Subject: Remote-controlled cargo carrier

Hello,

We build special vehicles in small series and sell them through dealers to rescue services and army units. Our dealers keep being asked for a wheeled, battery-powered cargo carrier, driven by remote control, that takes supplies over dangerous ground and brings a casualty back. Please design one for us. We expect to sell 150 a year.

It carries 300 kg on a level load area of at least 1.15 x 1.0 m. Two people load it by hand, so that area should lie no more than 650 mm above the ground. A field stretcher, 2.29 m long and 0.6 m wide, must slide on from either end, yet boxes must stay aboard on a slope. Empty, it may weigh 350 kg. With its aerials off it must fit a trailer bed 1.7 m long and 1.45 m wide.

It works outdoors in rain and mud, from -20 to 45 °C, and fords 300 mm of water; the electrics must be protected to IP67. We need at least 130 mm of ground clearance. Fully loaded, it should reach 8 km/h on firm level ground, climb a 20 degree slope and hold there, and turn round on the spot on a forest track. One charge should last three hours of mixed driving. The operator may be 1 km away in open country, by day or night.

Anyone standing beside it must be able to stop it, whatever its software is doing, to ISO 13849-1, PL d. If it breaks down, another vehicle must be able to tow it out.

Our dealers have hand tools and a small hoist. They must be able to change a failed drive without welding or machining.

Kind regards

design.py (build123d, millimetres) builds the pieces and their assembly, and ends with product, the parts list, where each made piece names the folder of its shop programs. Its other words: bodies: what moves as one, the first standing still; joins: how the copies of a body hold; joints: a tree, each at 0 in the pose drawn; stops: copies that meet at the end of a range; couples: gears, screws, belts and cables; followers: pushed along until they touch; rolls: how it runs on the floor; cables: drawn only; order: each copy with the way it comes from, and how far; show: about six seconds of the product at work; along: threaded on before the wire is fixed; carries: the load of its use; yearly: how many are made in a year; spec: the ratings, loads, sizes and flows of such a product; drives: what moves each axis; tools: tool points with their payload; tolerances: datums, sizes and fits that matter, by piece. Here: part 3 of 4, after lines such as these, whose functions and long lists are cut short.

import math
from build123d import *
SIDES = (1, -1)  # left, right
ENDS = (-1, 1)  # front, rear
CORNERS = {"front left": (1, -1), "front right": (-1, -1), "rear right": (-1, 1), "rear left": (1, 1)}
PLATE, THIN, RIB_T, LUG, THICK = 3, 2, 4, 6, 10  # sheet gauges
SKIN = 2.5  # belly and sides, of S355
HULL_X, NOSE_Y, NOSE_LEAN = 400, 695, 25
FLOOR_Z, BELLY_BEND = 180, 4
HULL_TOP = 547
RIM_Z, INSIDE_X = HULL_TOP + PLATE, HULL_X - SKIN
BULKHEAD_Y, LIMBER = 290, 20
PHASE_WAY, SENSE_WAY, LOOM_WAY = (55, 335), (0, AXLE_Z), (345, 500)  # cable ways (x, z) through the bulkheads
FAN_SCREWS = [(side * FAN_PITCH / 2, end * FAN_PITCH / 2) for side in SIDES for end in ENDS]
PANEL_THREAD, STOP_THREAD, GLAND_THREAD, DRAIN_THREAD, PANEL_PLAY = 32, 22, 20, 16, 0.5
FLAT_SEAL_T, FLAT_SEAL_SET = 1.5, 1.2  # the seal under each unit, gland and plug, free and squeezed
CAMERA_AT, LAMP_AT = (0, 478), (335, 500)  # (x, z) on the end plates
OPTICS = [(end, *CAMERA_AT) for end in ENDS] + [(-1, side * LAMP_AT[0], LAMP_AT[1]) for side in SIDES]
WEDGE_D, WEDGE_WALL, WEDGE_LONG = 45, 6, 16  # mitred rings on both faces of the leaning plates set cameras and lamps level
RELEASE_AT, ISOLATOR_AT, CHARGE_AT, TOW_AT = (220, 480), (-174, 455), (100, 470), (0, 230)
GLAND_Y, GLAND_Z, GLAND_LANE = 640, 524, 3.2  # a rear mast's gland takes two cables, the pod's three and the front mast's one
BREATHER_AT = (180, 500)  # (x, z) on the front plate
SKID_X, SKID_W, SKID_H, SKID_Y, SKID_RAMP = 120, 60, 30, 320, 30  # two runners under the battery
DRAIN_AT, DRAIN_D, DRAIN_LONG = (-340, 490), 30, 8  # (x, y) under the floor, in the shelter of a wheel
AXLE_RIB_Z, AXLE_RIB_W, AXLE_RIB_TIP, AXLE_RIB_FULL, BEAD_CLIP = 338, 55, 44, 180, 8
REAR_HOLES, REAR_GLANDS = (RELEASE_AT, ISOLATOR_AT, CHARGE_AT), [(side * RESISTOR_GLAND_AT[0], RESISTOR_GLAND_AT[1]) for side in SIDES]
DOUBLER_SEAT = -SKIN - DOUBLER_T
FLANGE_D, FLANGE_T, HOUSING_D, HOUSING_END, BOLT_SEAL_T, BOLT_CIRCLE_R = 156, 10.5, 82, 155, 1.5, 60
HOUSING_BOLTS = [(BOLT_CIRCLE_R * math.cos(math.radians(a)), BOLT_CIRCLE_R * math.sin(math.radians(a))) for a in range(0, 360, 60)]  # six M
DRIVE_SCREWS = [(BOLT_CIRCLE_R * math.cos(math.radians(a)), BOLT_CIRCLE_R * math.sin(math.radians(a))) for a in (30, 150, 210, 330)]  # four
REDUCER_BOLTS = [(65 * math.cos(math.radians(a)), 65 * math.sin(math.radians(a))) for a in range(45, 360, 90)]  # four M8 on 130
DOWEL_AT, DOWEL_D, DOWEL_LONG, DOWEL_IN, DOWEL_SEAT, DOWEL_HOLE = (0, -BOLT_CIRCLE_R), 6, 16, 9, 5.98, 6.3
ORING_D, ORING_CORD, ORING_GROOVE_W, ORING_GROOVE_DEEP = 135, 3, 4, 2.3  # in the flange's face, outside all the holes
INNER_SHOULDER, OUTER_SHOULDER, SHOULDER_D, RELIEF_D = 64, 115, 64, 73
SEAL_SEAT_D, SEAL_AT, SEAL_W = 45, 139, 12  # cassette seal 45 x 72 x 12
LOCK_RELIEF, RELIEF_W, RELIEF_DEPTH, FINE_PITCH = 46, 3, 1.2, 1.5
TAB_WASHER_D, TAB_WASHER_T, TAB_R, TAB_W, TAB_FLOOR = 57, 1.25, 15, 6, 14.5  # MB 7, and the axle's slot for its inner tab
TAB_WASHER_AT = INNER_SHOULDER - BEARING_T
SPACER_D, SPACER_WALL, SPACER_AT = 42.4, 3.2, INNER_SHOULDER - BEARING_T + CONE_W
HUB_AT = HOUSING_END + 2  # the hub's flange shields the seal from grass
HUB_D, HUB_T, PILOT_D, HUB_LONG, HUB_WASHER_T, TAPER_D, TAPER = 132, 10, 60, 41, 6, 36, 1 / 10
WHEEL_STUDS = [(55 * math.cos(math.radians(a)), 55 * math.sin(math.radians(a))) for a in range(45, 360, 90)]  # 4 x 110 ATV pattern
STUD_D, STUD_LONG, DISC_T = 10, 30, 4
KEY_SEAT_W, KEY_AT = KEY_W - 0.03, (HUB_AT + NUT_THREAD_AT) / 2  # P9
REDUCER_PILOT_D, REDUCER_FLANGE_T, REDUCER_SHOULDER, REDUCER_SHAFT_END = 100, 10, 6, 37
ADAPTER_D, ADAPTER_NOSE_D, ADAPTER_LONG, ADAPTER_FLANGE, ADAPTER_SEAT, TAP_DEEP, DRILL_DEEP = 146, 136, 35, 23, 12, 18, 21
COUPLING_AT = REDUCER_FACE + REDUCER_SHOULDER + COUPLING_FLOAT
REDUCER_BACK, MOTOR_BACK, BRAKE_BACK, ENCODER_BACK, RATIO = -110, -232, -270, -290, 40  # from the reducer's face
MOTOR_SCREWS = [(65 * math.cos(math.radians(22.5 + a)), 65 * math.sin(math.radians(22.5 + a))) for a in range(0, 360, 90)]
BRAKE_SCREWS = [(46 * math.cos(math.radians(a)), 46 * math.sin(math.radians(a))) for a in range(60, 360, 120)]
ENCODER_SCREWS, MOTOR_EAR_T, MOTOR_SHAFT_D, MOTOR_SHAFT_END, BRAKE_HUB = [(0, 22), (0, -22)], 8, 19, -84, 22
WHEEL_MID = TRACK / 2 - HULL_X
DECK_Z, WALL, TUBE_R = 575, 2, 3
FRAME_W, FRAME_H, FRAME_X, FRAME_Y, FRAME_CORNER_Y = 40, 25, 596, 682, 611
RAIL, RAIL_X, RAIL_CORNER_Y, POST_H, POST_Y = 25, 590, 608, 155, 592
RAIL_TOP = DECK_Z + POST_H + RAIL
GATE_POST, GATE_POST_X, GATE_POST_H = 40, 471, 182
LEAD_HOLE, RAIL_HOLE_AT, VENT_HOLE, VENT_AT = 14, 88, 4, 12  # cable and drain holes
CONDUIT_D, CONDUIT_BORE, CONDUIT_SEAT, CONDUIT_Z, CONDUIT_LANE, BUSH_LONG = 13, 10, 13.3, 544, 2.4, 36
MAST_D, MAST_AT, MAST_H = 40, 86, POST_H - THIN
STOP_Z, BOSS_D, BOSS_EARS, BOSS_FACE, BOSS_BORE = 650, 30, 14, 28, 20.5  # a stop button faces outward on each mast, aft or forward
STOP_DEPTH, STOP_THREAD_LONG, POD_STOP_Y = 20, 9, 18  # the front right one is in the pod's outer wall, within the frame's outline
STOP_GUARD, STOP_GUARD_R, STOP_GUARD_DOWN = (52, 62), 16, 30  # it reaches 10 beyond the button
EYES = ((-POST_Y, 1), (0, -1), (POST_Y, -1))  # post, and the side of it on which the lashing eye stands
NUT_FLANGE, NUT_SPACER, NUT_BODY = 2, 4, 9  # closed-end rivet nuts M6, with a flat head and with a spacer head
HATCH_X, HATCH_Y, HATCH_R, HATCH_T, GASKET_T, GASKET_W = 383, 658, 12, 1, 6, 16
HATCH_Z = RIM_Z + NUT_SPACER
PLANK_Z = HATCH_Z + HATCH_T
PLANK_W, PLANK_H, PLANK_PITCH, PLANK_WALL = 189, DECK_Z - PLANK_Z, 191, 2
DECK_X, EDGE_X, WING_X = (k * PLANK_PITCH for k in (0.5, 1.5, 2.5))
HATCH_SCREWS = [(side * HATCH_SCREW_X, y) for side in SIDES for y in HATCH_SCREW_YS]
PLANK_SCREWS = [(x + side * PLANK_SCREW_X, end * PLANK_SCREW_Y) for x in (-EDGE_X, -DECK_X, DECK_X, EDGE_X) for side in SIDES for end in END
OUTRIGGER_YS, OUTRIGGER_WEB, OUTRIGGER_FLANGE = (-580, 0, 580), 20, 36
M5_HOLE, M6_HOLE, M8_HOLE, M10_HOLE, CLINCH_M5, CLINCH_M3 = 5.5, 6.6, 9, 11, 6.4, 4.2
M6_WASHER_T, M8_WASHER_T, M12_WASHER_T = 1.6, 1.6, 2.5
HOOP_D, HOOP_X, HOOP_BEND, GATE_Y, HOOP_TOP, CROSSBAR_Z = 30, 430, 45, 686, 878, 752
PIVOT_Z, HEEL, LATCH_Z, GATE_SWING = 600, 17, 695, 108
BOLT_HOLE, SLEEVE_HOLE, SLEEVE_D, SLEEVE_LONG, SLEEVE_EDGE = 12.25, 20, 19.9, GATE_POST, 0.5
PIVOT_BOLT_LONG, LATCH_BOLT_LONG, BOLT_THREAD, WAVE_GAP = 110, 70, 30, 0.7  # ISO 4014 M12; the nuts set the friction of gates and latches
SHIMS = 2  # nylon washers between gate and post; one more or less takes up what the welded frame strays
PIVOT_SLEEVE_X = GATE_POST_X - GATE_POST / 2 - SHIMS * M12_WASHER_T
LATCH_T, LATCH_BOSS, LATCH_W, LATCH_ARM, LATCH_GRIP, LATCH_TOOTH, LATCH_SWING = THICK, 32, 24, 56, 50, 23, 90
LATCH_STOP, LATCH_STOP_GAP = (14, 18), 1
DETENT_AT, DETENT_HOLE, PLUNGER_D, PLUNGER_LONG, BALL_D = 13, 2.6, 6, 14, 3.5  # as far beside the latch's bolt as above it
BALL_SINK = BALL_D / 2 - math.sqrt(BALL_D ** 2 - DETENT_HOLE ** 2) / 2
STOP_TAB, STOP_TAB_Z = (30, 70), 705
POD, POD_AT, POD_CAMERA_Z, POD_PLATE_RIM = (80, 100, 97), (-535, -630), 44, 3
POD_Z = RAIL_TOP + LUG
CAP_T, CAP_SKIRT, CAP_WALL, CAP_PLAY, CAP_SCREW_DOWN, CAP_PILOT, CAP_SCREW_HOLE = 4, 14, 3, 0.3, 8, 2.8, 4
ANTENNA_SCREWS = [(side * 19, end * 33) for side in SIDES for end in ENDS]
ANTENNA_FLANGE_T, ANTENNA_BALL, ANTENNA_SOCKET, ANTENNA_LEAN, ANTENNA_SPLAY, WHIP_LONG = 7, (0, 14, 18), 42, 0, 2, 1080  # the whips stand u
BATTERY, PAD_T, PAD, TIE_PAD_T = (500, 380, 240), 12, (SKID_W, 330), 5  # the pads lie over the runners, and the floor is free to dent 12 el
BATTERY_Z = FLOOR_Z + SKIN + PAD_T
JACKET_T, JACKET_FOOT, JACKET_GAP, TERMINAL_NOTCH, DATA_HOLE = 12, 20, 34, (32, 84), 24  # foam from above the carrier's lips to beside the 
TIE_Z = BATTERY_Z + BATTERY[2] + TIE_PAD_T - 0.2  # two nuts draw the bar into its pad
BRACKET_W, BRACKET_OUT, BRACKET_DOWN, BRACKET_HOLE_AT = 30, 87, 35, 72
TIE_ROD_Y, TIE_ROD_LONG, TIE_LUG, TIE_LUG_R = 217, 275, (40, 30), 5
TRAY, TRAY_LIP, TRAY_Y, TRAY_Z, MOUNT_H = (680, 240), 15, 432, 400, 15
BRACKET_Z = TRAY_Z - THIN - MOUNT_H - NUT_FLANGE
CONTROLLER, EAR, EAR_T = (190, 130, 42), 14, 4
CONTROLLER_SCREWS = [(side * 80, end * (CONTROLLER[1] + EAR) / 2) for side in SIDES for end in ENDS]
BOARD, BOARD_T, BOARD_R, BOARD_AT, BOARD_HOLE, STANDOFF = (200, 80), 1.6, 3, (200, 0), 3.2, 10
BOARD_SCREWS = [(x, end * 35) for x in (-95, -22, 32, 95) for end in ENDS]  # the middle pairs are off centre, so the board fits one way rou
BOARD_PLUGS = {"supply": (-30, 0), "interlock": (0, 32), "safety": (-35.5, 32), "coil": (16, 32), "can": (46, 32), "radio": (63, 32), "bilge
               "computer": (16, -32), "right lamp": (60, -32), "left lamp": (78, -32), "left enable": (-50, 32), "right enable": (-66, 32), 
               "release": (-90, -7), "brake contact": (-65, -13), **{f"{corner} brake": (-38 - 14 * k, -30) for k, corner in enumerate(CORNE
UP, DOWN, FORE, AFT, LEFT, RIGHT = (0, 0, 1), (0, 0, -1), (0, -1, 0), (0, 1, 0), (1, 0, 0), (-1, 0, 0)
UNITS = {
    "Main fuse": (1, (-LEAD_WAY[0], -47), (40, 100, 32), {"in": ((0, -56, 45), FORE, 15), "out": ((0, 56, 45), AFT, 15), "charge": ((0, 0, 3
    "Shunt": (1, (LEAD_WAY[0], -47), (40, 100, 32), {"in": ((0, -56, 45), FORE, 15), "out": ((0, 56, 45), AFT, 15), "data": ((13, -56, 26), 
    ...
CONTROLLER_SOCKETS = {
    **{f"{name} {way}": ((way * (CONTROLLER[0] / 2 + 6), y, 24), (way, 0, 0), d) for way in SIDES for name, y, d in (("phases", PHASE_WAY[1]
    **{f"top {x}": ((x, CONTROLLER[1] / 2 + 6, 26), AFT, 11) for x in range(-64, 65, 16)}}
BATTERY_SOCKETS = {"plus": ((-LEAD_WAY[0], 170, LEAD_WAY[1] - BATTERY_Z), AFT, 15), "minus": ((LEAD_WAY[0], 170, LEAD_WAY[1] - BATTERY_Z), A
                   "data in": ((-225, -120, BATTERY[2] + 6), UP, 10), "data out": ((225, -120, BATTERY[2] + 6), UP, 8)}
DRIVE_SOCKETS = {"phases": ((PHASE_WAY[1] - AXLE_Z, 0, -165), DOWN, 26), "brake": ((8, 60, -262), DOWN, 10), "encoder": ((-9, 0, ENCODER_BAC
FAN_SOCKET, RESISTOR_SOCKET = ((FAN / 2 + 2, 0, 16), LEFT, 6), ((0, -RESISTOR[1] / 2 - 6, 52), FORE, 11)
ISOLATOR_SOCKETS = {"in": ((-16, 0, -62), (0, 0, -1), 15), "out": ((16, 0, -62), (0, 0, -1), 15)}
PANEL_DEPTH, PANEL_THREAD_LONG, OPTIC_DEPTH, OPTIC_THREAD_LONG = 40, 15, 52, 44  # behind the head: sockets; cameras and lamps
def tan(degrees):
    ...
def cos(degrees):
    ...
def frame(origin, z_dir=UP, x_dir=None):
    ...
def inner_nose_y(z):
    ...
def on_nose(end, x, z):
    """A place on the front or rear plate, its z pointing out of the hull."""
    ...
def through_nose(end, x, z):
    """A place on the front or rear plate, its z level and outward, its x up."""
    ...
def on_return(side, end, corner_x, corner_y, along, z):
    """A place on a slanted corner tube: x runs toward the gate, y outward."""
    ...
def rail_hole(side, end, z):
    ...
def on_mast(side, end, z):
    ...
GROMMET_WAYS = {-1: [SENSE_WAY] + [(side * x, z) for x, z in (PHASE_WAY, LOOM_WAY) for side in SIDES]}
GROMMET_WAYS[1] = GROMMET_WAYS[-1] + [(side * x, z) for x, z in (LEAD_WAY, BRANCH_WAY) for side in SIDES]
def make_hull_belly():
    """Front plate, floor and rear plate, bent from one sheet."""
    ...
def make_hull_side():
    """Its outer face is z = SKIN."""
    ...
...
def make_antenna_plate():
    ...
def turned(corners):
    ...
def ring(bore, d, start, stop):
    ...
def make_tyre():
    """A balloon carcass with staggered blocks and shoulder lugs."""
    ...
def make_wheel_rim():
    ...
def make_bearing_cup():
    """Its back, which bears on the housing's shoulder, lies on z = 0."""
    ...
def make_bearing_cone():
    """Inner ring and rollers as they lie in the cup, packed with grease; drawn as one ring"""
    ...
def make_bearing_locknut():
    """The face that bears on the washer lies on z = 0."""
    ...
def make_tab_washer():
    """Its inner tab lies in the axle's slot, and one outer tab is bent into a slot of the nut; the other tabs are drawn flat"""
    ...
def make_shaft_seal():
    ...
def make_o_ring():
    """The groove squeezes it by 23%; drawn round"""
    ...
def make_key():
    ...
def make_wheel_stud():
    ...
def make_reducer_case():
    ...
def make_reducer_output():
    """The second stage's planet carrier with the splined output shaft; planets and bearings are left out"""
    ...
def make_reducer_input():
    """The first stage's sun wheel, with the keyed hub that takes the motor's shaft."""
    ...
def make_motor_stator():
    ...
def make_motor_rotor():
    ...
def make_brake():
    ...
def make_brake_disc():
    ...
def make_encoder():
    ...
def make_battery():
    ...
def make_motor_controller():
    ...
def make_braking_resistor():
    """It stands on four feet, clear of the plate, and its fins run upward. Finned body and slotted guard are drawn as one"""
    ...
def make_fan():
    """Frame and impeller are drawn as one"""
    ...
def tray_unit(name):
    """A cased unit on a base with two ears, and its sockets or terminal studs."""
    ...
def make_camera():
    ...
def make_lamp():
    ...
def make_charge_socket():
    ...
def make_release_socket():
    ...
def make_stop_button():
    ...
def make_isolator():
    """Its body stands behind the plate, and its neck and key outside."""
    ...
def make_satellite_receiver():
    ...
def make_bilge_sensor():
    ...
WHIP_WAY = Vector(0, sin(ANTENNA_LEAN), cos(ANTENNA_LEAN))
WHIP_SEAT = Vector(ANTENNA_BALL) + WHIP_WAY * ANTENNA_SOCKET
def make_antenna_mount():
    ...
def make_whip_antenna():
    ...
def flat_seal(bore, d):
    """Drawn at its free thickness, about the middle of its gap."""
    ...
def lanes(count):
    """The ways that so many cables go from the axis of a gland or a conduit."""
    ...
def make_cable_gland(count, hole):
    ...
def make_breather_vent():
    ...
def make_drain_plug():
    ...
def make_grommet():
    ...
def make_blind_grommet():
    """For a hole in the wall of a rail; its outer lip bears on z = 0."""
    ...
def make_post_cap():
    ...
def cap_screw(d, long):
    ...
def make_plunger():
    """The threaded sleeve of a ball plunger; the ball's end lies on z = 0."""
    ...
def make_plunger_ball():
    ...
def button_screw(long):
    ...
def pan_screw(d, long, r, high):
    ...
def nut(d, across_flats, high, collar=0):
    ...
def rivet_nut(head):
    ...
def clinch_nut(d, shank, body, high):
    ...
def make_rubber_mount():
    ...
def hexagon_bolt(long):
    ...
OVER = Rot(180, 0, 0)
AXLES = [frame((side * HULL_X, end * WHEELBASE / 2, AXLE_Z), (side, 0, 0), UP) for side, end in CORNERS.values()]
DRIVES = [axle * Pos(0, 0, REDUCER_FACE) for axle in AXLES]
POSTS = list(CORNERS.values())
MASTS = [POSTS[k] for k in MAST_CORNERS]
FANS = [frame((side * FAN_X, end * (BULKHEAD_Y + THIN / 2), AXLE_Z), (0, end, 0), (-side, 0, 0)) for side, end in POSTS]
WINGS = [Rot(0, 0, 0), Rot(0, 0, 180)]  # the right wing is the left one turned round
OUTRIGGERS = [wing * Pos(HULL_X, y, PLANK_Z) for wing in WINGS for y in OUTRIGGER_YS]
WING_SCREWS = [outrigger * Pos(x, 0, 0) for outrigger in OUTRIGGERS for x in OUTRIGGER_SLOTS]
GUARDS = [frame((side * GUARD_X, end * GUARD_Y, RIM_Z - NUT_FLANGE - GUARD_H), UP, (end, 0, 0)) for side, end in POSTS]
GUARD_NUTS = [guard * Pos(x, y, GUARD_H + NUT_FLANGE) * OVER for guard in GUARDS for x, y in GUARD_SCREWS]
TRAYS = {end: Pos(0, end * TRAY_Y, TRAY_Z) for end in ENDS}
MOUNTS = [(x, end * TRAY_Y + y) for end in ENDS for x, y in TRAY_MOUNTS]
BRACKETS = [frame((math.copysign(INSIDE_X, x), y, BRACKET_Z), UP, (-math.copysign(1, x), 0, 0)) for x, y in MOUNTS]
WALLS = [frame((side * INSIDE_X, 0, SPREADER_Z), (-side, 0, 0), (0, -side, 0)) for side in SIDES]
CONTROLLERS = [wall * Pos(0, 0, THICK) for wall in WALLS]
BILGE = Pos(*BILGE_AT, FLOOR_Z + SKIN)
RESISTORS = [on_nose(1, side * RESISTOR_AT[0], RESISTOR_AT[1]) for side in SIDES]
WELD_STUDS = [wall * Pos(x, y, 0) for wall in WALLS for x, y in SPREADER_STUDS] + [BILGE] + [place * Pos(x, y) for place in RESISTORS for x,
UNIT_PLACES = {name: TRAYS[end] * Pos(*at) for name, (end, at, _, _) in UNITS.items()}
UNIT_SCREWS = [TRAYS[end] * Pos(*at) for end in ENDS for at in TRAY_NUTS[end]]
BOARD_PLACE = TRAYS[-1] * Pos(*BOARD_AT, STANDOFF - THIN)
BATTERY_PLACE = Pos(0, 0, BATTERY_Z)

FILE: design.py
JACKET_Z = BATTERY_Z + JACKET_FOOT + JACKET_H / 2
POD_PLACE = Pos(*POD_AT, POD_Z)
SEALED = Pos(0, 0, FLAT_SEAL_SET)
OUTER_WEDGES = [through_nose(*at) for at in OPTICS]
INNER_WEDGES = [place * Pos(0, 0, -SKIN / cos(NOSE_LEAN)) * Rot(0, 180, 0) for place in OUTER_WEDGES]
OUTER_SEATS, INNER_SEATS = ([place * Pos(0, 0, WEDGE_LONG) for place in wedges] for wedges in (OUTER_WEDGES, INNER_WEDGES))
CAMERAS, LAMPS = OUTER_SEATS[:2] + [POD_PLACE * frame((0, -POD[1] / 2, POD_CAMERA_Z), FORE)], OUTER_SEATS[2:]
RELEASE, ISOLATOR, CHARGE = (on_nose(1, *at) for at in REAR_HOLES)
DRAIN = frame((*DRAIN_AT, FLOOR_Z), DOWN)
ISOLATOR_BODY = ISOLATOR * Pos(0, 0, -FLAT_SEAL_SET)  # its seal lies behind the plate
PANEL_NUTS = [*INNER_SEATS[:2], CAMERAS[2] * Pos(0, 0, -WALL) * OVER, *INNER_SEATS[2:], *[place * Pos(0, 0, -SKIN) * OVER for place in (CHARGE, RELEASE)], ISOLATOR]
STOP_BOSSES = [frame(on_mast(side, end, STOP_Z).position, (0, end, 0), UP) for side, end in MASTS]
STOPS = [boss * Pos(0, 0, BOSS_FACE) for boss in STOP_BOSSES] + [POD_PLACE * frame((-POD[0] / 2, POD_STOP_Y, POD_CAMERA_Z), RIGHT)]
SIDE_PORTS = [frame((side * HULL_X, end * GLAND_Y, GLAND_Z), (side, 0, 0)) for side, end in POSTS]  # the glands of the front mast, the pod and the rear masts
REAR_PORTS = [on_nose(1, *at) for at in REAR_GLANDS]
BREATHER = on_nose(-1, *BREATHER_AT)
ANTENNAS = [Pos(rail_hole(side, 1, RAIL_TOP + LUG)) * Rot(0, 0, -side * ANTENNA_SPLAY) for side in SIDES]
PIVOTS = [frame((side * PIVOT_SLEEVE_X, end * GATE_Y, PIVOT_Z), (-side, 0, 0)) for side, end in POSTS]
LATCH_FACES = [frame((side * GATE_POST_X, end * (FRAME_Y + GATE_POST / 2), LATCH_Z), (0, end, 0)) for side, end in POSTS]
PLUNGERS = [frame(face.position + Vector(-side * DETENT_AT, 0, DETENT_AT), (0, end, 0)) for face, (side, end) in zip(LATCH_FACES, POSTS)]
WAVE_SEATS = [place * Pos(0, 0, SLEEVE_LONG) for place in PIVOTS] + [face * Pos(0, 0, LATCH_T) for face in LATCH_FACES]
BOLT_HEADS = [seat * Pos(0, 0, WAVE_GAP + M12_WASHER_T) for seat in WAVE_SEATS]
POST_BACKS = [place * OVER * Pos(0, 0, SHIMS * M12_WASHER_T + GATE_POST) for place in PIVOTS]
GATE_NUTS = [back * Pos(0, 0, M12_WASHER_T) for back in POST_BACKS] + [face * OVER * Pos(0, 0, GATE_POST) for face in LATCH_FACES]
GROMMETS = [frame((x, end * BULKHEAD_Y, z), AFT) for end in ENDS for x, z in GROMMET_WAYS[end]]
BLIND_GROMMETS = [frame(rail_hole(*POSTS[0], RAIL_TOP))]  # over the mast with no antenna


def upright(x, y, z, x_dir, thickness):
    """Stands a flat piece up with its y pointing upward and its mid-plane on the point."""
    return frame((x, y, z), Vector(x_dir).cross(Vector(UP)), x_dir) * Pos(0, 0, -thickness / 2)


if __name__ == "__main__":
    side_plate, doubler, tow_eye, bracket, outrigger = make_hull_side(), make_axle_doubler(), make_tow_eye(), make_shelf_bracket(), make_outrigger()
    frame_side, frame_return, frame_end, side_rail, rail_return = make_frame_side(), make_frame_return(), make_frame_end(), make_side_rail(), make_rail_return()
    rail_post, gate_post, mast, gate_rest, gate_stop, lashing_eye = make_rail_post(), make_gate_post(), make_antenna_mast(), make_gate_rest(), make_gate_stop(), make_lashing_eye()
    hoop, crossbar, strut, sleeve, latch = make_gate_hoop(), make_gate_crossbar(), make_gate_strut(), make_sleeve(), make_gate_latch()
    axle_rib, tow_knee, tie_lug, mast_cap, tie_rod = make_axle_rib(), make_tow_knee(), make_tie_lug(), make_mast_cap(), turned([(0, 0), (4, 0), (4, -TIE_ROD_LONG), (0, -TIE_ROD_LONG)])
    pivot_bolt, latch_bolt, gate_nut, bolt_seal = hexagon_bolt(PIVOT_BOLT_LONG), hexagon_bolt(LATCH_BOLT_LONG), nut(12, 18, 10.8, 3.6), ring(10.7, 16, 0, BOLT_SEAL_T)
    housing, axle, hub, coupling, adapter = make_bearing_housing(), make_axle(), make_wheel_hub(), make_coupling(), make_reducer_adapter()
    wedge, guard, outrigger_knee, stop_boss, latch_stop, edge_plank = make_wedge_ring(), make_cable_guard(), make_outrigger_knee(), make_stop_boss(), make_latch_stop(), make_edge_plank()
    fan, resistor, stop_button, plunger, plunger_ball = make_fan(), make_braking_resistor(), make_stop_button(), make_plunger(), make_plunger_ball()
    cup, cone, seal, locknut, o_ring, key, wheel_stud = make_bearing_cup(), make_bearing_cone(), make_shaft_seal(), make_bearing_locknut(), make_o_ring(), make_key(), make_wheel_stud()
    tyre, rim, deck_plank, wing_plank, pad, spreader = make_tyre(), make_wheel_rim(), make_deck_plank(), make_wing_plank(), make_battery_pad(), make_heat_spreader()
    reducer_case, reducer_output, reducer_input = make_reducer_case(), make_reducer_output(), make_reducer_input()
    stator, rotor, brake, brake_disc, encoder = make_motor_stator(), make_motor_rotor(), make_brake(), make_brake_disc(), make_encoder()
    controller, camera, lamp, gland, grommet, post_cap = make_motor_controller(), make_camera(), make_lamp(), make_cable_gland(2, 5.2), make_grommet(), make_post_cap()
    antenna_plate, antenna_mount, whip, blind_grommet = make_antenna_plate(), make_antenna_mount(), make_whip_antenna(), make_blind_grommet()
    panel_seal, port_seal, stop_seal, drive_seal = flat_seal(PANEL_THREAD, 42), flat_seal(GLAND_THREAD, 26), flat_seal(STOP_THREAD, BOSS_D - 1), ring(8.7, 14, 0, BOLT_SEAL_T)
    bush, frame_bush = ring(CONDUIT_BORE, CONDUIT_D, 0, BUSH_LONG), ring(CONDUIT_BORE, LEAD_HOLE + 0.2, 0, BUSH_LONG)
    dowel = turned([(0, 0), (2.4, 0), (DOWEL_D / 2, 0.6), (DOWEL_D / 2, DOWEL_LONG - 0.6), (2.4, DOWEL_LONG), (0, DOWEL_LONG)])
    housing_bolt, reducer_screw, drive_screw, mount_screw, unit_screw = cap_screw(10, 25), cap_screw(8, 25), cap_screw(8, 40), cap_screw(5, 12), cap_screw(5, 10)
    plank_screw, hatch_screw, guard_screw, tray_screw = button_screw(20), button_screw(16), button_screw(12), button_screw(8)
    runner, stop_guard, spacer, tab_washer = make_skid_runner(), make_stop_guard(), make_bearing_spacer(), make_tab_washer()
    jacket_side, jacket_end, jacket_top, resistor_gland = make_jacket_side(), make_jacket_end(), make_jacket_top(), make_cable_gland(1, 7.2)
    motor_screw, brake_screw, encoder_screw = cap_screw(6, 16), cap_screw(5, 45), cap_screw(3, 25)
    board_screw, pod_screw, fan_screw = pan_screw(3, 6, 2.8, 2.4), pan_screw(3.5, 9.5, 3.3, 2.9), pan_screw(4.8, 13, 4.55, 4)
    wheel_nut, hub_nut, stud_nut, panel_nut, gland_nut = nut(10, 16, 8.4, 3), nut(20, 30, 18, 6), nut(8, 13, 6.8, 2.4), nut(PANEL_THREAD, 38, 5), nut(GLAND_THREAD, 24, 5)
    hub_washer, gate_washer, wave_washer, stud_washer = ring(21, 50, 0, HUB_WASHER_T), ring(13, 24, 0, M12_WASHER_T), ring(13, 24, 0, 0.5), ring(8.4, 16, 0, M8_WASHER_T)
    bracket_nut, hatch_nut, rubber_mount = rivet_nut(NUT_FLANGE), rivet_nut(NUT_SPACER), make_rubber_mount()
    wing_nut, wing_washer, tray_nut = nut(6, 10, 5.2, 1.8), ring(6.4, 12, 0, M6_WASHER_T), clinch_nut(5, CLINCH_M5, 8.7, 2)
    weld_stud, standoff = turned([(0, 0), (5.5, 0), (5.5, 2), (4, 3.5), (4, 25), (0, 25)]), ring(3, CLINCH_M3, 0, STANDOFF)
    inner_seat, outer_seat = Pos(0, 0, INNER_SHOULDER) * OVER, Pos(0, 0, OUTER_SHOULDER)

    assembly = Compound(children=[
        Location() * make_hull_belly(),  # Hull belly-1
        *[upright(side * (HULL_X - SKIN / 2), 0, 0, (0, side, 0), SKIN) * side_plate for side in SIDES],  # Hull side
        *[Pos(side * SKID_X, 0, FLOOR_Z - SKID_H) * runner for side in SIDES],  # Skid runner
        upright(0, -BULKHEAD_Y, 0, LEFT, THIN) * make_front_bulkhead(),  # Front bulkhead-1
        upright(0, BULKHEAD_Y, 0, LEFT, THIN) * make_rear_bulkhead(),  # Rear bulkhead-1
        Pos(0, 0, HULL_TOP) * make_hull_top(),  # Hull top-1
        *[on_nose(end, *TOW_AT) * upright(0, 0, 0, AFT, THICK) * tow_eye for end in ENDS],  # Tow eye
        *[upright(0, end * inner_nose_y(FLOOR_Z + SKIN), FLOOR_Z + SKIN, (0, end, 0), RIB_T) * tow_knee for end in ENDS],  # Tow knee
        *[frame((side * INSIDE_X, end * (BULKHEAD_Y + THIN / 2), AXLE_RIB_Z + RIB_T / 2), (0, 0, side * end), (0, end, 0)) * Pos(0, 0, -RIB_T / 2) * axle_rib for side, end in POSTS],  # Axle rib
        DRAIN * make_drain_boss(),  # Drain boss-1
        DRAIN * Pos(0, 0, DRAIN_LONG) * SEALED * make_drain_plug(),  # Drain plug-1
        DRAIN * Pos(0, 0, DRAIN_LONG) * flat_seal(DRAIN_THREAD, 22),  # Drain seal-1
        *[place * wedge for place in OUTER_WEDGES + INNER_WEDGES],  # Wedge ring
        *[place * guard for place in GUARDS],  # Cable guard
        *[place * bracket_nut for place in GUARD_NUTS],  # Guard nut
        *[place * Pos(0, 0, NUT_FLANGE + THIN) * guard_screw for place in GUARD_NUTS],  # Guard screw
        *[place * bracket for place in BRACKETS],  # Shelf bracket
        *[place * weld_stud for place in WELD_STUDS],  # Weld stud
        Pos(0, 0, FLOOR_Z + SKIN) * make_battery_carrier(),  # Battery carrier-1
        *[place * outrigger for place in OUTRIGGERS],  # Outrigger
        *[wing * upright(HULL_X, OUTRIGGER_WEB - PLATE / 2, PLANK_Z, LEFT, PLATE) * outrigger_knee for wing in WINGS],  # Outrigger knee
        *[frame((side * FRAME_X, 0, DECK_Z - FRAME_H / 2), UP, (0, -side, 0)) * frame_side for side in SIDES],  # Frame side
        *[frame((0, end * FRAME_Y, DECK_Z - FRAME_H / 2), UP, (end, 0, 0)) * frame_end for end in ENDS],  # Frame end
        *[on_return(side, end, FRAME_X, FRAME_CORNER_Y, 0, DECK_Z - FRAME_H / 2) * frame_return for side, end in POSTS],  # Frame return
        *[frame((side * RAIL_X, y, DECK_Z), UP, (-side, 0, 0)) * rail_post for side in SIDES for y, _ in EYES],  # Rail post
        *[upright(side * RAIL_X, y + way * RAIL / 2, DECK_Z, (0, way, 0), LUG) * lashing_eye for side in SIDES for y, way in EYES],  # Lashing eye
        *[frame((side * GATE_POST_X, end * FRAME_Y, DECK_Z), UP, (end, 0, 0)) * gate_post for side, end in POSTS],  # Gate post
        *[Pos(side * GATE_POST_X, end * FRAME_Y, DECK_Z + GATE_POST_H) * post_cap for side, end in POSTS],  # Post cap
        *[upright(side * HOOP_X, end * (FRAME_Y + FRAME_W / 2), DECK_Z, (0, end, 0), THICK) * gate_rest for side, end in POSTS],  # Gate rest
        *[upright(side * GATE_POST_X, end * (FRAME_Y + (GATE_POST + LUG) / 2), LATCH_Z - (LATCH_BOSS + LATCH_STOP[1]) / 2 - LATCH_STOP_GAP, LEFT, LUG) * latch_stop for side, end in POSTS],  # Latch stop
        *[upright(side * (GATE_POST_X - GATE_POST / 2), end * (GATE_Y - (HOOP_D + LUG) / 2), STOP_TAB_Z, (-side, 0, 0), LUG) * gate_stop for side, end in POSTS],  # Gate stop
        *[frame(on_mast(side, end, DECK_Z).position, UP, (0, -end, 0)) * mast for side, end in MASTS],  # Antenna mast
        *[place * stop_boss for place in STOP_BOSSES],  # Stop boss
        *[frame(on_mast(side, end, STOP_Z - STOP_GUARD_DOWN).position, UP, (end, 0, 0)) * stop_guard for side, end in MASTS],  # Stop guard
        *[on_mast(side, end, DECK_Z + MAST_H + THIN / 2) * Pos(0, 0, -THIN / 2) * mast_cap for side, end in MASTS],  # Mast cap
        *[frame((side * RAIL_X, 0, RAIL_TOP - RAIL / 2), UP, (0, -side, 0)) * side_rail for side in SIDES],  # Side rail
        *[on_return(side, end, RAIL_X, RAIL_CORNER_Y, 0, RAIL_TOP - RAIL / 2) * rail_return for side, end in POSTS],  # Rail return
        Pos(rail_hole(-1, -1, CONDUIT_Z)) * ring(CONDUIT_BORE, CONDUIT_D, 0, POD_Z - CONDUIT_Z),  # Conduit-1
        *[Pos(rail_hole(side, 1, RAIL_TOP + LUG - BUSH_LONG)) * bush for side in SIDES],  # Mast bush
        *[Pos(rail_hole(side, end, CONDUIT_Z)) * frame_bush for side, end in MASTS],  # Frame bush
        *[place * blind_grommet for place in BLIND_GROMMETS],  # Blind grommet
        *[place * Pos(0, 0, -LUG) * antenna_plate for place in ANTENNAS],  # Antenna plate
        *[place * antenna_mount for place in ANTENNAS],  # Antenna mount
        *[place * frame(WHIP_SEAT, WHIP_WAY) * whip for place in ANTENNAS],  # Whip antenna
        *[place * Pos(x, y, ANTENNA_FLANGE_T) * mount_screw for place in ANTENNAS for x, y in ANTENNA_SCREWS],  # Antenna screw
        POD_PLACE * Pos(0, 0, -LUG) * make_pod_plate(),  # Pod plate-1
        POD_PLACE * make_pod_body(),  # Pod body-1
        POD_PLACE * Pos(0, 0, POD[2]) * make_pod_cap(),  # Pod cap-1
        POD_PLACE * Pos(0, 0, POD[2]) * make_satellite_receiver(),  # Satellite receiver-1
        *[POD_PLACE * frame((side * POD[0] / 2, 0, POD[2] - CAP_SCREW_DOWN), (side, 0, 0)) * pod_screw for side in SIDES],  # Pod screw

        *[Pos(0, end * GATE_Y, PIVOT_Z) * hoop for end in ENDS],  # Gate hoop
        *[Pos(0, end * GATE_Y, CROSSBAR_Z) * crossbar for end in ENDS],  # Gate crossbar
        *[frame((0, end * GATE_Y, CROSSBAR_Z + STRUT_SPAN / 2), LEFT, UP) * strut for end in ENDS],  # Gate strut
        *[place * sleeve for place in PIVOTS],  # Pivot sleeve
        *[place * OVER * sleeve for place in LATCH_FACES],  # Latch sleeve
        *[place * OVER * Pos(0, 0, k * M12_WASHER_T) * gate_washer for place in PIVOTS for k in range(SHIMS)],  # Gate shim
        *[upright(side * GATE_POST_X, end * (FRAME_Y + (GATE_POST + LATCH_T) / 2), LATCH_Z, (-side, 0, 0), LATCH_T) * latch for side, end in POSTS],  # Gate latch
        *[place * Pos(0, 0, 0.1) * plunger for place in PLUNGERS],  # Plunger
        *[place * Pos(0, 0, BALL_D / 2 - BALL_SINK) * plunger_ball for place in PLUNGERS],  # Plunger ball
        *[seat * Pos(0, 0, 0.1) * wave_washer for seat in WAVE_SEATS],  # Wave washer
        *[place * gate_washer for place in [head * OVER for head in BOLT_HEADS] + POST_BACKS],  # Gate washer
        *[head * pivot_bolt for head in BOLT_HEADS[:4]],  # Pivot bolt
        *[head * latch_bolt for head in BOLT_HEADS[4:]],  # Latch bolt
        *[place * gate_nut for place in GATE_NUTS],  # Gate nut

        *[place * housing for place in AXLES],  # Bearing housing
        *[place * Pos(0, 0, DOUBLER_SEAT) * doubler for place in AXLES],  # Axle doubler
        *[place * Pos(0, 0, ORING_GROOVE_DEEP / 2) * o_ring for place in AXLES],  # Housing O-ring
        *[place * Pos(x, y, FLANGE_T) * bolt_seal for place in AXLES for x, y in HOUSING_BOLTS],  # Bolt seal
        *[place * Pos(x, y, FLANGE_T + BOLT_SEAL_T) * housing_bolt for place in AXLES for x, y in HOUSING_BOLTS],  # Housing bolt
        *[place * seat * cup for place in AXLES for seat in (inner_seat, outer_seat)],  # Bearing cup
        *[place * seat * cone for place in AXLES for seat in (inner_seat, outer_seat)],  # Bearing cone
        *[place * Pos(0, 0, SEAL_AT) * seal for place in AXLES],  # Shaft seal
        *[place * axle for place in AXLES],  # Axle
        *[place * Pos(0, 0, SPACER_AT) * spacer for place in AXLES],  # Bearing spacer
        *[place * Pos(0, 0, TAB_WASHER_AT) * OVER * tab_washer for place in AXLES],  # Tab washer
        *[place * Pos(0, 0, TAB_WASHER_AT - TAB_WASHER_T) * OVER * locknut for place in AXLES],  # Bearing locknut
        *[place * Pos(0, 0, KEY_AT) * key for place in AXLES],  # Key
        *[place * Pos(0, 0, HUB_AT) * hub for place in AXLES],  # Wheel hub
        *[place * Pos(x, y, HUB_AT) * wheel_stud for place in AXLES for x, y in WHEEL_STUDS],  # Wheel stud
        *[place * Pos(0, 0, HUB_AT + HUB_LONG) * hub_washer for place in AXLES],  # Hub washer
        *[place * Pos(0, 0, HUB_AT + HUB_LONG + HUB_WASHER_T) * hub_nut for place in AXLES],  # Hub nut
        *[place * Pos(0, 0, WHEEL_MID) * rim for place in AXLES],  # Wheel rim
        *[place * Pos(0, 0, WHEEL_MID) * tyre for place in AXLES],  # Tyre
        *[place * Pos(x, y, HUB_AT + HUB_T + DISC_T) * wheel_nut for place in AXLES for x, y in WHEEL_STUDS],  # Wheel nut
        *[place * Pos(0, 0, COUPLING_AT) * coupling for place in AXLES],  # Coupling
        *[place * adapter for place in DRIVES],  # Reducer adapter
        *[place * Pos(*DOWEL_AT, ADAPTER_LONG - DOWEL_IN + 1) * dowel for place in DRIVES],  # Dowel
        *[place * Pos(x, y, FLANGE_T) * drive_seal for place in AXLES for x, y in DRIVE_SCREWS],  # Drive screw seal
        *[place * Pos(x, y, FLANGE_T + BOLT_SEAL_T) * drive_screw for place in AXLES for x, y in DRIVE_SCREWS],  # Drive screw
        *[place * Pos(x, y, -REDUCER_FLANGE_T) * OVER * reducer_screw for place in DRIVES for x, y in REDUCER_BOLTS],  # Reducer screw
        *[place * reducer_case for place in DRIVES],  # Reducer case
        *[place * reducer_output for place in DRIVES],  # Reducer output
        *[place * reducer_input for place in DRIVES],  # Reducer input
        *[place * stator for place in DRIVES],  # Motor stator
        *[place * rotor for place in DRIVES],  # Motor rotor
        *[place * brake for place in DRIVES],  # Brake
        *[place * brake_disc for place in DRIVES],  # Brake disc
        *[place * encoder for place in DRIVES],  # Encoder
        *[place * Pos(x, y, REDUCER_BACK - MOTOR_EAR_T) * OVER * motor_screw for place in DRIVES for x, y in MOTOR_SCREWS],  # Motor screw
        *[place * Pos(x, y, BRAKE_BACK) * OVER * brake_screw for place in DRIVES for x, y in BRAKE_SCREWS],  # Brake screw
        *[place * Pos(x, y, ENCODER_BACK) * OVER * encoder_screw for place in DRIVES for x, y in ENCODER_SCREWS],  # Encoder screw
        *[place * fan for place in FANS],  # Fan
        *[place * Pos(x, y, -THIN) * OVER * fan_screw for place in FANS for x, y in FAN_SCREWS],  # Fan screw

        *[Pos(side * SKID_X, 0, BATTERY_Z - PAD_T) * pad for side in SIDES],  # Battery pad
        BATTERY_PLACE * make_battery(),  # Battery-1
        *[upright(0, end * (BATTERY[1] + JACKET_T) / 2, JACKET_Z, LEFT, JACKET_T) * jacket_side for end in ENDS],  # Jacket side
        *[upright(side * (BATTERY[0] + JACKET_T) / 2, 0, JACKET_Z, AFT, JACKET_T) * jacket_end for side in SIDES],  # Jacket end
        *[frame((0, 0, BATTERY_Z + BATTERY[2] + JACKET_T / 2), (0, 0, side), (side, 0, 0)) * Pos(0, 0, -JACKET_T / 2) * jacket_top for side in SIDES],  # Jacket top
        Pos(0, 0, TIE_Z) * make_tie_bar(),  # Tie bar-1
        Pos(0, 0, TIE_Z - TIE_PAD_T) * make_tie_pad(),  # Tie pad-1
        *[Pos(x, y, FLOOR_Z + SKIN) * tie_lug for x, y in TIE_RODS],  # Tie lug
        *[Pos(x, y, FLOOR_Z + SKIN + 1 + TIE_ROD_LONG) * tie_rod for x, y in TIE_RODS],  # Tie rod
        *[Pos(x, y, TIE_Z + THIN) * stud_washer for x, y in TIE_RODS],  # Tie washer
        *[Pos(x, y, TIE_Z + THIN + M8_WASHER_T) * stud_nut for x, y in TIE_RODS],  # Tie nut
        *[place * Pos(BRACKET_HOLE_AT, 0, 0) * bracket_nut for place in BRACKETS],  # Bracket nut
        *[place * spreader for place in WALLS],  # Heat spreader
        *[place * Pos(0, 0, THICK) * stud_washer for place in WELD_STUDS],  # Stud washer
        *[place * Pos(0, 0, THICK + M8_WASHER_T) * stud_nut for place in WELD_STUDS],  # Stud nut
        *[place * controller for place in CONTROLLERS],  # Motor controller
        *[place * Pos(x, y, EAR_T) * mount_screw for place in CONTROLLERS for x, y in CONTROLLER_SCREWS],  # Controller screw
        *[place * resistor for place in RESISTORS],  # Braking resistor
        BILGE * make_bilge_sensor(),  # Bilge sensor-1
        *[place * grommet for place in GROMMETS],  # Grommet
        *[Pos(x, y, BRACKET_Z + NUT_FLANGE) * rubber_mount for x, y in MOUNTS],  # Rubber mount
        *[Pos(x, y, TRAY_Z) * tray_screw for x, y in MOUNTS],  # Tray screw
        TRAYS[-1] * Pos(0, 0, -THIN) * make_control_tray(),  # Control tray-1
        TRAYS[1] * Pos(0, 0, -THIN) * make_power_tray(),  # Power tray-1
        *[place * Pos(0, 0, -THIN) * OVER * tray_nut for place in UNIT_SCREWS],  # Tray nut
        *[place * Pos(0, 0, EAR_T) * unit_screw for place in UNIT_SCREWS],  # Unit screw
        UNIT_PLACES["Main fuse"] * tray_unit("Main fuse"),  # Main fuse-1
        UNIT_PLACES["Shunt"] * tray_unit("Shunt"),  # Shunt-1
        UNIT_PLACES["Contactor"] * tray_unit("Contactor"),  # Contactor-1
        UNIT_PLACES["Branch fuse block"] * tray_unit("Branch fuse block"),  # Branch fuse block-1
        UNIT_PLACES["Minus block"] * tray_unit("Minus block"),  # Minus block-1
        UNIT_PLACES["Auxiliary fuse block"] * tray_unit("Auxiliary fuse block"),  # Auxiliary fuse block-1
        UNIT_PLACES["Charge relay"] * tray_unit("Charge relay"),  # Charge relay-1
        UNIT_PLACES["Precharge relay"] * tray_unit("Precharge relay"),  # Precharge relay-1
        UNIT_PLACES["Precharge resistor"] * tray_unit("Precharge resistor"),  # Precharge resistor-1
        UNIT_PLACES["Command radio"] * tray_unit("Command radio"),  # Command radio-1
        UNIT_PLACES["Video radio"] * tray_unit("Video radio"),  # Video radio-1
        UNIT_PLACES["Converter"] * tray_unit("Converter"),  # Converter-1
        UNIT_PLACES["Computer"] * tray_unit("Computer"),  # Computer-1
        UNIT_PLACES["Safety relay"] * tray_unit("Safety relay"),  # Safety relay-1
        *[TRAYS[-1] * Pos(x, y, -THIN) * standoff for x, y in TRAY_STANDOFFS],  # Standoff
        BOARD_PLACE * make_vehicle_board(),  # Vehicle board-1
        *[BOARD_PLACE * Pos(x, y, BOARD_T) * board_screw for x, y in BOARD_SCREWS],  # Board screw
        *[place * panel_seal for place in (*CAMERAS, *LAMPS, CHARGE, RELEASE, ISOLATOR_BODY * Pos(0, 0, -SKIN))],  # Panel seal
        *[place * stop_seal for place in STOPS],  # Stop button seal
        *[place * port_seal for place in SIDE_PORTS + REAR_PORTS + [BREATHER]],  # Port seal
        *[place * SEALED * camera for place in CAMERAS],  # Camera
        *[place * SEALED * lamp for place in LAMPS],  # Lamp
        CHARGE * SEALED * make_charge_socket(),  # Charge socket-1
        RELEASE * SEALED * make_release_socket(),  # Brake release socket-1
        ISOLATOR_BODY * make_isolator(),  # Isolator-1
        *[place * panel_nut for place in PANEL_NUTS],  # Panel nut
        *[place * SEALED * stop_button for place in STOPS],  # Stop button
        STOPS[-1] * Pos(0, 0, -WALL) * OVER * nut(STOP_THREAD, 27, 4),  # Stop button nut-1
        BREATHER * SEALED * make_breather_vent(),  # Breather vent-1
        SIDE_PORTS[0] * SEALED * make_cable_gland(1, 4.2),  # Stop gland-1
        SIDE_PORTS[1] * SEALED * make_cable_gland(3, 4.2),  # Pod gland-1
        *[place * SEALED * gland for place in SIDE_PORTS[2:]],  # Cable gland
        *[place * SEALED * resistor_gland for place in REAR_PORTS],  # Resistor gland
        *[place * Pos(0, 0, -SKIN) * OVER * gland_nut for place in SIDE_PORTS + REAR_PORTS + [BREATHER]],  # Gland nut

        *[Pos(x, y, RIM_Z) * hatch_nut for x, y in HATCH_SCREWS + PLANK_SCREWS],  # Hatch nut
        Pos(0, 0, RIM_Z + (NUT_SPACER - GASKET_T) / 2) * make_hatch_gasket(),  # Hatch gasket-1
        Pos(0, 0, HATCH_Z) * make_hatch(),  # Hatch-1
        *[Pos(x, y, PLANK_Z) * hatch_screw for x, y in HATCH_SCREWS],  # Hatch screw
        *[Pos(x, 0, PLANK_Z) * deck_plank for x in (DECK_X, -DECK_X)],  # Deck plank
        *[wing * Pos(EDGE_X, 0, PLANK_Z) * edge_plank for wing in WINGS],  # Edge plank
        *[wing * Pos(WING_X, 0, PLANK_Z) * wing_plank for wing in WINGS],  # Wing plank
        *[Pos(x, y, PLANK_Z + PLANK_WALL) * plank_screw for x, y in PLANK_SCREWS],  # Plank screw
        *[place * seat * wing_washer for seat in (Pos(0, 0, PLANK_WALL), Pos(0, 0, -PLATE) * OVER) for place in WING_SCREWS],  # Wing washer
        *[place * Pos(0, 0, PLANK_WALL + M6_WASHER_T) * plank_screw for place in WING_SCREWS],  # Wing screw
        *[place * Pos(0, 0, -PLATE - M6_WASHER_T) * OVER * wing_nut for place in WING_SCREWS],  # Outrigger nut
    ])


# ================================================================ cables
def port(place, point, way=UP):
    """Where a cable leaves a unit, and which way."""
    return (place * Pos(point)).position, (place * Pos(way)).position - place.position


def unit_port(name, which):
    return port(UNIT_PLACES[name], *UNITS[name][3][which][:2])


def battery_port(which):
    return port(BATTERY_PLACE, *BATTERY_SOCKETS[which][:2])


def board_port(which):
    return port(BOARD_PLACE, (*BOARD_PLUGS[which], BOARD_T))


def panel_port(place, depth=PANEL_DEPTH):
    return port(place * SEALED, (0, 0, -depth), DOWN)


def pin_port(place, x, y):
    """A lead beside the middle one, on the back of a socket in the rear plate."""
    return port(place * SEALED, (x, y, 6 - PANEL_DEPTH), DOWN)


def controller_port(side, which):
    return port(CONTROLLERS[SIDES.index(side)], *CONTROLLER_SOCKETS[which][:2])


def controller_top(side, y):
    return controller_port(side, f"top {-side * y}")


def out(socket_port, by):
    return socket_port[0] + socket_port[1] * by


def above(socket_port, z):
    return Vector(socket_port[0].X, socket_port[0].Y, z)


def cable(d, colour, start, corners, stop):
    """Straight runs from port to port, joined at the corners by bends of a little over three diameters."""
    points, through = [start[0], *map(Vector, corners), stop[0]], [(start[0], start[1])]
    for before, corner, after in zip(points, points[1:], points[2:]):
        coming, going = (corner - before).normalized(), (after - corner).normalized()
        cut = 3.2 * d * tan(coming.get_angle(going) / 2)
        if cut > 0.2:
            through += [(corner - coming * cut, coming), (corner + going * cut, going)]
    through.append((stop[0], -stop[1]))
    return {"d": d, "finish": f"{colour} rubber", "through": [["chassis", [round(v, 2) for v in at], [round(v, 3) for v in way]] for at, way in through]}


def arch(d, colour, start, z, stop):
    """From one upright socket over to another."""
    return cable(d, colour, start, [above(start, z), above(stop, z)], stop)


def loom(side, lane, *ys):
    """Points of a lane in the loom along a hull wall: eight lie round it, and the ninth in its middle."""
    u, v = [*lanes(8), (0, 0)][lane]
    return [Vector(side * (LOOM_WAY[0] + 13 * u), y, LOOM_WAY[1] + 13 * v) for y in ys]


def along_wall(d, colour, start, side, lane, stop, tail=None):
    """From a socket on the control tray, up into the loom, aft through both bulkheads and down to its unit."""
    run = loom(side, lane, -BULKHEAD_Y - 45, BULKHEAD_Y + 45)
    return cable(d, colour, start, [above(start, run[0].Z), *run, *(tail or [above(stop, run[0].Z)])], stop)

def power_cables():
    isolator_in, isolator_out = (port(ISOLATOR_BODY, *ISOLATOR_SOCKETS[which][:2]) for which in ("in", "out"))
    fuse_out, contactor_in = unit_port("Main fuse", "out"), unit_port("Contactor", "in")
    shunt_out, minus_in = unit_port("Shunt", "out"), unit_port("Minus block", "in")
    cables = [
        cable(12, "red", battery_port("plus"), [], unit_port("Main fuse", "in")),
        cable(12, "red", fuse_out, [out(fuse_out, 30), out(isolator_in, 40)], isolator_in),
        cable(12, "red", isolator_out, [out(isolator_out, 30), out(contactor_in, 43)], contactor_in),
        cable(12, "red", unit_port("Contactor", "out"), [], unit_port("Branch fuse block", "in")),
        cable(12, "black", battery_port("minus"), [], unit_port("Shunt", "in")),
        cable(12, "black", shunt_out, [out(shunt_out, 45), (minus_in[0].X, out(shunt_out, 45).Y, minus_in[0].Z)], minus_in),
        arch(7, "red", unit_port("Contactor", "feed"), 502, unit_port("Auxiliary fuse block", "in")),
        arch(3, "red", unit_port("Auxiliary fuse block", "precharge"), 465, unit_port("Precharge relay", "in")),
        arch(3, "red", unit_port("Precharge relay", "out"), 455, unit_port("Precharge resistor", "in")),
        arch(3, "red", unit_port("Precharge resistor", "out"), 485, unit_port("Branch fuse block", "precharge"))]
    cables.append(arch(6, "red", unit_port("Main fuse", "charge"), 476, unit_port("Charge relay", "in")))
    for d, colour, start, stop in ((6, "red", pin_port(CHARGE, -9, 0), unit_port("Charge relay", "out")), (6, "black", pin_port(CHARGE, 0, -9), unit_port("Minus block", "charge")),
                                   (4, "grey", panel_port(CHARGE), unit_port("Charge relay", "coil"))):
        cables.append(cable(d, colour, start, [out(start, 40), above(stop, out(start, 40).Z)], stop))
    for side, place, gland in zip(SIDES, RESISTORS, REAR_PORTS):
        start, stop, run = controller_top(side, 64), port(place, *RESISTOR_SOCKET[:2]), loom(side, 7, 120, BULKHEAD_Y + 45)
        inside, outside = (port(gland, (0, 0, z))[0] for z in (-50, RESISTOR_SOCKET[0][2]))
        cables.append(cable(7, "orange", start, [above(start, run[0].Z), *run, (run[0].X, inside.Y - 50, inside.Z), inside, outside, (stop[0].X, outside.Y, outside.Z)], stop))
    over_y, over_z = BATTERY[1] / 2 + 20, BATTERY_Z + BATTERY[2] + JACKET_T + 6
    for block, colour, home, cross_z in (("Branch fuse block", "red", -1, 466), ("Minus block", "black", 1, 474)):
        outer, inner = ("left", "right")[::home]
        for row, y, x in (("low", 32, 105), ("high", 16, 93)):  # over the jacket to the controller on its own side
            start, stop = unit_port(block, f"{outer} {row}"), controller_top(home, y)
            cables.append(cable(7, colour, start, [out(start, 55), (home * x, over_y + 20, over_z), (home * x, y, over_z), above(stop, over_z)], stop))
        for row, y, x in (("low", -16, 55), ("high", -32, 77)):  # over the tie bar to the other one
            start, stop = unit_port(block, f"{inner} {row}"), controller_top(-home, y)
            cables.append(cable(7, colour, start, [out(start, 50), (home * x, over_y - 10, cross_z), (home * x, y, cross_z), above(stop, cross_z)], stop))
    return cables


def drive_cables():
    """The phases pass over the motor, and the thin leads behind it; the brakes' leads come down past the outer edge of the trays."""
    cables = []
    for drive, fan, (corner, (side, end)) in zip(DRIVES, FANS, CORNERS.items()):
        phases, brake, encoder = (port(drive, *DRIVE_SOCKETS[name][:2]) for name in ("phases", "brake", "encoder"))
        for name, d, colour, start, x, y in (("phases", 17, "orange", phases, PHASE_WAY[0], 225), ("encoder", 6, "grey", encoder, 7, 238), ("fan", 3, "black", port(fan, *FAN_SOCKET[:2]), 16, 250)):
            stop, z = controller_port(side, f"{name} {-side * end}"), start[0].Z
            climb = [(side * 90, end * y, stop[0].Z)] * (name != "phases")
            cables.append(cable(d, colour, start, [(side * x, start[0].Y, z), (side * x, end * y, z), *climb, (stop[0].X, end * y, stop[0].Z)], stop))
        start, z = board_port(f"{corner} brake"), brake[0].Z
        x = start[0].X if end < 0 else side * 335
        down = [(x, end * 575, 470), (x, end * 575, 370), (side * 25, end * 530, z), (side * 25, brake[0].Y, z)]
        cables.append(cable(5, "black", start, [above(start, 470), *down], brake) if end < 0 else along_wall(5, "black", start, side, 6, brake, down))
    return cables


(COAX_LANE, STOP_LANE), (CAMERA_LANE, RECEIVER_LANE, POD_STOP_LANE) = lanes(2), lanes(3)


def in_conduit(side, end, lane, z):
    return rail_hole(side, end, z) + Vector(-side * lane[1], lane[0], 0) * CONDUIT_LANE


def gland_z(lane):
    return GLAND_Z + lane[1] * GLAND_LANE


def through_gland(side, end, lane, x):
    """From inside the hull through one of a gland's holes, and within the guard to the foot of a conduit."""
    y, z = end * GLAND_Y + lane[0] * GLAND_LANE, gland_z(lane)
    return [(side * x, y, z), (side * (HULL_X + 55), y, z), in_conduit(side, end, lane, z)]


def stop_cables():
    coil, mirror, precharge = unit_port("Contactor", "coil"), unit_port("Contactor", "mirror"), unit_port("Precharge relay", "coil")
    release, interlock, link, link_end = panel_port(RELEASE), pin_port(RELEASE, 0, -9), pin_port(RELEASE, -9, 0), pin_port(CHARGE, 9, 0)
    front, front_button = unit_port("Safety relay", "front stop"), panel_port(STOPS[-1], STOP_DEPTH)
    corner, corner_button = unit_port("Safety relay", "corner stop"), panel_port(STOPS[2], STOP_DEPTH)
    cables = [along_wall(4, "yellow", board_port("coil"), 1, 3, coil, [(200, 400, 520), above(coil, 520)]),
              along_wall(4, "yellow", unit_port("Safety relay", "mirror"), -1, 8, mirror, [(-320, 400, 510), above(mirror, 510)]),
              along_wall(4, "yellow", board_port("precharge"), -1, 3, precharge, [above(precharge, 515)]),
              along_wall(7, "black", board_port("release"), 1, 4, release, [out(release, 40)]),
              along_wall(4, "yellow", board_port("interlock"), 1, 8, interlock, [out(interlock, 45)]),
              cable(3, "yellow", link, [out(link, 22), out(link_end, 16)], link_end),
              arch(5, "yellow", board_port("safety"), 455, unit_port("Safety relay", "board")),
              arch(6, "black", board_port("brake contact"), 455, unit_port("Safety relay", "brakes")),
              cable(4, "yellow", front, [above(front, gland_z(POD_STOP_LANE)), *through_gland(-1, -1, POD_STOP_LANE, 220), in_conduit(-1, -1, POD_STOP_LANE, POD_Z + 14),
                                         out(front_button, 14) + Vector(0, 0, 14 - POD_CAMERA_Z), out(front_button, 14)], front_button),
              cable(4, "yellow", corner, [above(corner, GLAND_Z), *through_gland(1, -1, (0, 0), 280), in_conduit(1, -1, (0, 0), STOP_Z - 60), out(corner_button, 16)], corner_button)]
    for side, name, place in zip(SIDES, ("left", "right"), STOPS):
        button, start, enable = panel_port(place, STOP_DEPTH), board_port(f"{name} enable"), controller_top(side, 0)
        run = loom(side, 7, -BULKHEAD_Y - 45, -100)
        cables += [along_wall(4, "yellow", unit_port("Safety relay", f"{name} stop"), side, 1, button,
                              [*through_gland(side, 1, STOP_LANE, 325), in_conduit(side, 1, STOP_LANE, STOP_Z - 60), out(button, 16)]),
                   cable(4, "yellow", start, [above(start, run[0].Z), *run, above(enable, run[0].Z)], enable)]
    return cables


def signal_cables():
    converter_out, supply = unit_port("Converter", "out"), board_port("supply")
    front_camera, rear_camera, pod_camera = (panel_port(place, OPTIC_DEPTH) for place in CAMERAS)
    can, bilge, bilge_sensor = board_port("can"), board_port("bilge"), port(BILGE, (0, -30, 36))
    left_can, left_link, right_link, right_can = controller_top(1, -48), controller_top(1, 48), controller_top(-1, 48), controller_top(-1, -48)
    data_out, shunt, feed = battery_port("data out"), unit_port("Shunt", "data"), unit_port("Auxiliary fuse block", "converter")
    camera_in, pod_in, receiver_in = (unit_port("Computer", name) for name in ("front camera", "pod", "receiver"))
    receiver = port(POD_PLACE, (0, 22, POD[2] - 6), AFT)
    cables = [
        along_wall(4, "red", unit_port("Converter", "plus"), -1, 5, feed, [(-290, 370, 490), above(feed, 490)]),
        along_wall(4, "black", unit_port("Converter", "minus"), -1, 4, unit_port("Minus block", "feed")),
        cable(8, "red", converter_out, [above(converter_out, 472), (-120, -435, 472), above(supply, 472)], supply),
        arch(6, "red", unit_port("Converter", "computer"), 482, unit_port("Computer", "supply")),
        arch(5, "grey", board_port("computer"), 482, unit_port("Computer", "board")),
        along_wall(5, "grey", board_port("radio"), 1, 0, unit_port("Command radio", "data")),
        along_wall(5, "blue", unit_port("Computer", "video"), -1, 0, unit_port("Video radio", "data")),
        along_wall(5, "blue", unit_port("Computer", "rear camera"), -1, 2, rear_camera, [(-200, 400, 528), (0, 540, 528), out(rear_camera, 50)]),
        cable(5, "blue", camera_in, [above(camera_in, CAMERA_AT[1])], front_camera),
        cable(5, "grey", can, [above(can, loom(1, 2, 0)[0].Z), *loom(1, 2, -BULKHEAD_Y - 45, -200), (left_can[0].X, -110, 470), above(left_can, 470)], left_can),
        arch(5, "grey", left_link, 481, right_link),
        arch(5, "grey", right_can, 470, battery_port("data in")),
        cable(3, "grey", data_out, [above(data_out, 474), (203, 205, 474), (203, 255, 443), (203, 305, 440), out(shunt, 10)], shunt),
        cable(3, "black", bilge, [above(bilge, loom(1, 5, 0)[0].Z), *loom(1, 5, -BULKHEAD_Y - 45, -262), above(bilge_sensor, 400)], bilge_sensor),
        cable(4, "black", pod_in, [above(pod_in, GLAND_Z), *through_gland(-1, -1, CAMERA_LANE, 280), in_conduit(-1, -1, CAMERA_LANE, POD_Z + 14), (-512, -596, POD_Z + 14),
                                   out(pod_camera, 33)], pod_camera),
        cable(4, "black", receiver_in, [above(receiver_in, gland_z(RECEIVER_LANE)), *through_gland(-1, -1, RECEIVER_LANE, 260), in_conduit(-1, -1, RECEIVER_LANE, POD_Z + 24),
                                        (-505, -640, 805), (-505, -594, 820), out(receiver, 14)], receiver)]
    for side, place, which in zip(SIDES, LAMPS, ("left lamp", "right lamp")):
        start, lamp_back = board_port(which), panel_port(place, OPTIC_DEPTH)
        cables.append(cable(4, "black", start, [above(start, 455), (side * 300, -545, 455), out(lamp_back, 60)], lamp_back))
    for side, place, radio in zip(SIDES, ANTENNAS, ("Command radio", "Video radio")):
        start = unit_port(radio, "coax")
        cables.append(cable(5, "black", start, [out(start, 20), *through_gland(side, 1, COAX_LANE, abs(start[0].X))], port(place, (0, CONDUIT_LANE, 0), DOWN)))
    return cables


# ================================================================ the product
def each(name, count, first=1):
    return [f"{name}-{k}" for k in range(first, first + count)]


def of(name, k, per=1):
    """The copies of a piece that belong to the k-th corner, side or end."""
    return each(name, per, k * per + 1)


def one(name, k):
    return f"{name}-{k + 1}"


def thread(male, d, pitch, start, stop, at=(0, 0)):
    return {"male": male, "d": d, "pitch": pitch, "from": [*at, start], "to": [*at, stop]}


OLIVE, ZINC = "#30352b paint", "zinc steel"
MADE = {
    ("mild steel S235", OLIVE): ["Hull top", "Front bulkhead", "Rear bulkhead", "Tow eye", "Drain boss", "Shelf bracket", "Battery carrier",
                                 "Outrigger", "Tie bar", "Frame side", "Frame end", "Frame return", "Rail post", "Side rail", "Rail return", "Lashing eye", "Gate post", "Gate rest",
                                 "Gate stop", "Antenna mast", "Antenna plate", "Pod plate", "Pod body", "Gate hoop", "Gate crossbar", "Gate strut", "Gate latch",
                                 "Axle rib", "Tow knee", "Tie lug", "Mast cap", "Pivot sleeve", "Latch sleeve", "Wedge ring", "Stop guard", "Outrigger knee", "Stop boss", "Latch stop"],
    ("structural steel S355", OLIVE): ["Hull belly", "Hull side", "Skid runner"],
    ("mild steel S235", ZINC): ["Axle doubler"],
    ("mild steel S235", "steel"): ["Bearing spacer"],
    ("aluminium 5052-H32", OLIVE): ["Cable guard"],
    ("alloy steel 42CrMo4", "blackened steel"): ["Coupling"],
    ("steel C45", OLIVE): ["Wheel hub"],
    ("ductile iron", OLIVE): ["Bearing housing"],
    ("alloy steel 42CrMo4", "zinc steel"): ["Axle"],
    ("aluminium 6061-T6", "aluminium"): ["Reducer adapter", "Heat spreader"],
    ("aluminium 6063-T6", "#85878a paint"): ["Deck plank", "Edge plank", "Wing plank"],
    ("aluminium 5052-H32", "aluminium"): ["Hatch", "Control tray", "Power tray"],
    ("rubber EPDM", "black rubber"): ["Battery pad", "Tie pad"],
    ("foam", "black rubber"): ["Hatch gasket", "Jacket side", "Jacket end", "Jacket top"],  # closed-cell EPDM sponge
    ("ASA", "#30352b plastic"): ["Pod cap"],
    ("FR4", "green plastic"): ["Vehicle board"],
}
MOTOR = "brushless motor 48 V 1.5 kW, 4.8 N m at 3000 rpm, 4000 rpm in field weakening, with Hall sensors and thermistor"
REDUCER = "planetary reducer 40:1, two stages, size 120, 230 N m (370 N m at peak), splined output shaft 32 x 24 x 1.25"
BRAKE, PLUNGER = "spring-applied brake 8 N m, 12 V 24 W, with hand release", "stainless ball spring plunger M6 x 14, 14 to 28 N, with thread lock"
WHEEL, BEARING = "ATV wheel: off-road tyre 520 x 220 on steel rim 10 x 6.5, 4 x 110", "tapered roller bearing 30207, 35 x 72 x 18.25"
BARREL, LONG_BARREL = ([thread(True, PANEL_THREAD, FINE_PITCH, 0, -long)] for long in (PANEL_THREAD_LONG, OPTIC_THREAD_LONG))
PORT_THREAD = [thread(True, GLAND_THREAD, FINE_PITCH, 0, -10)]
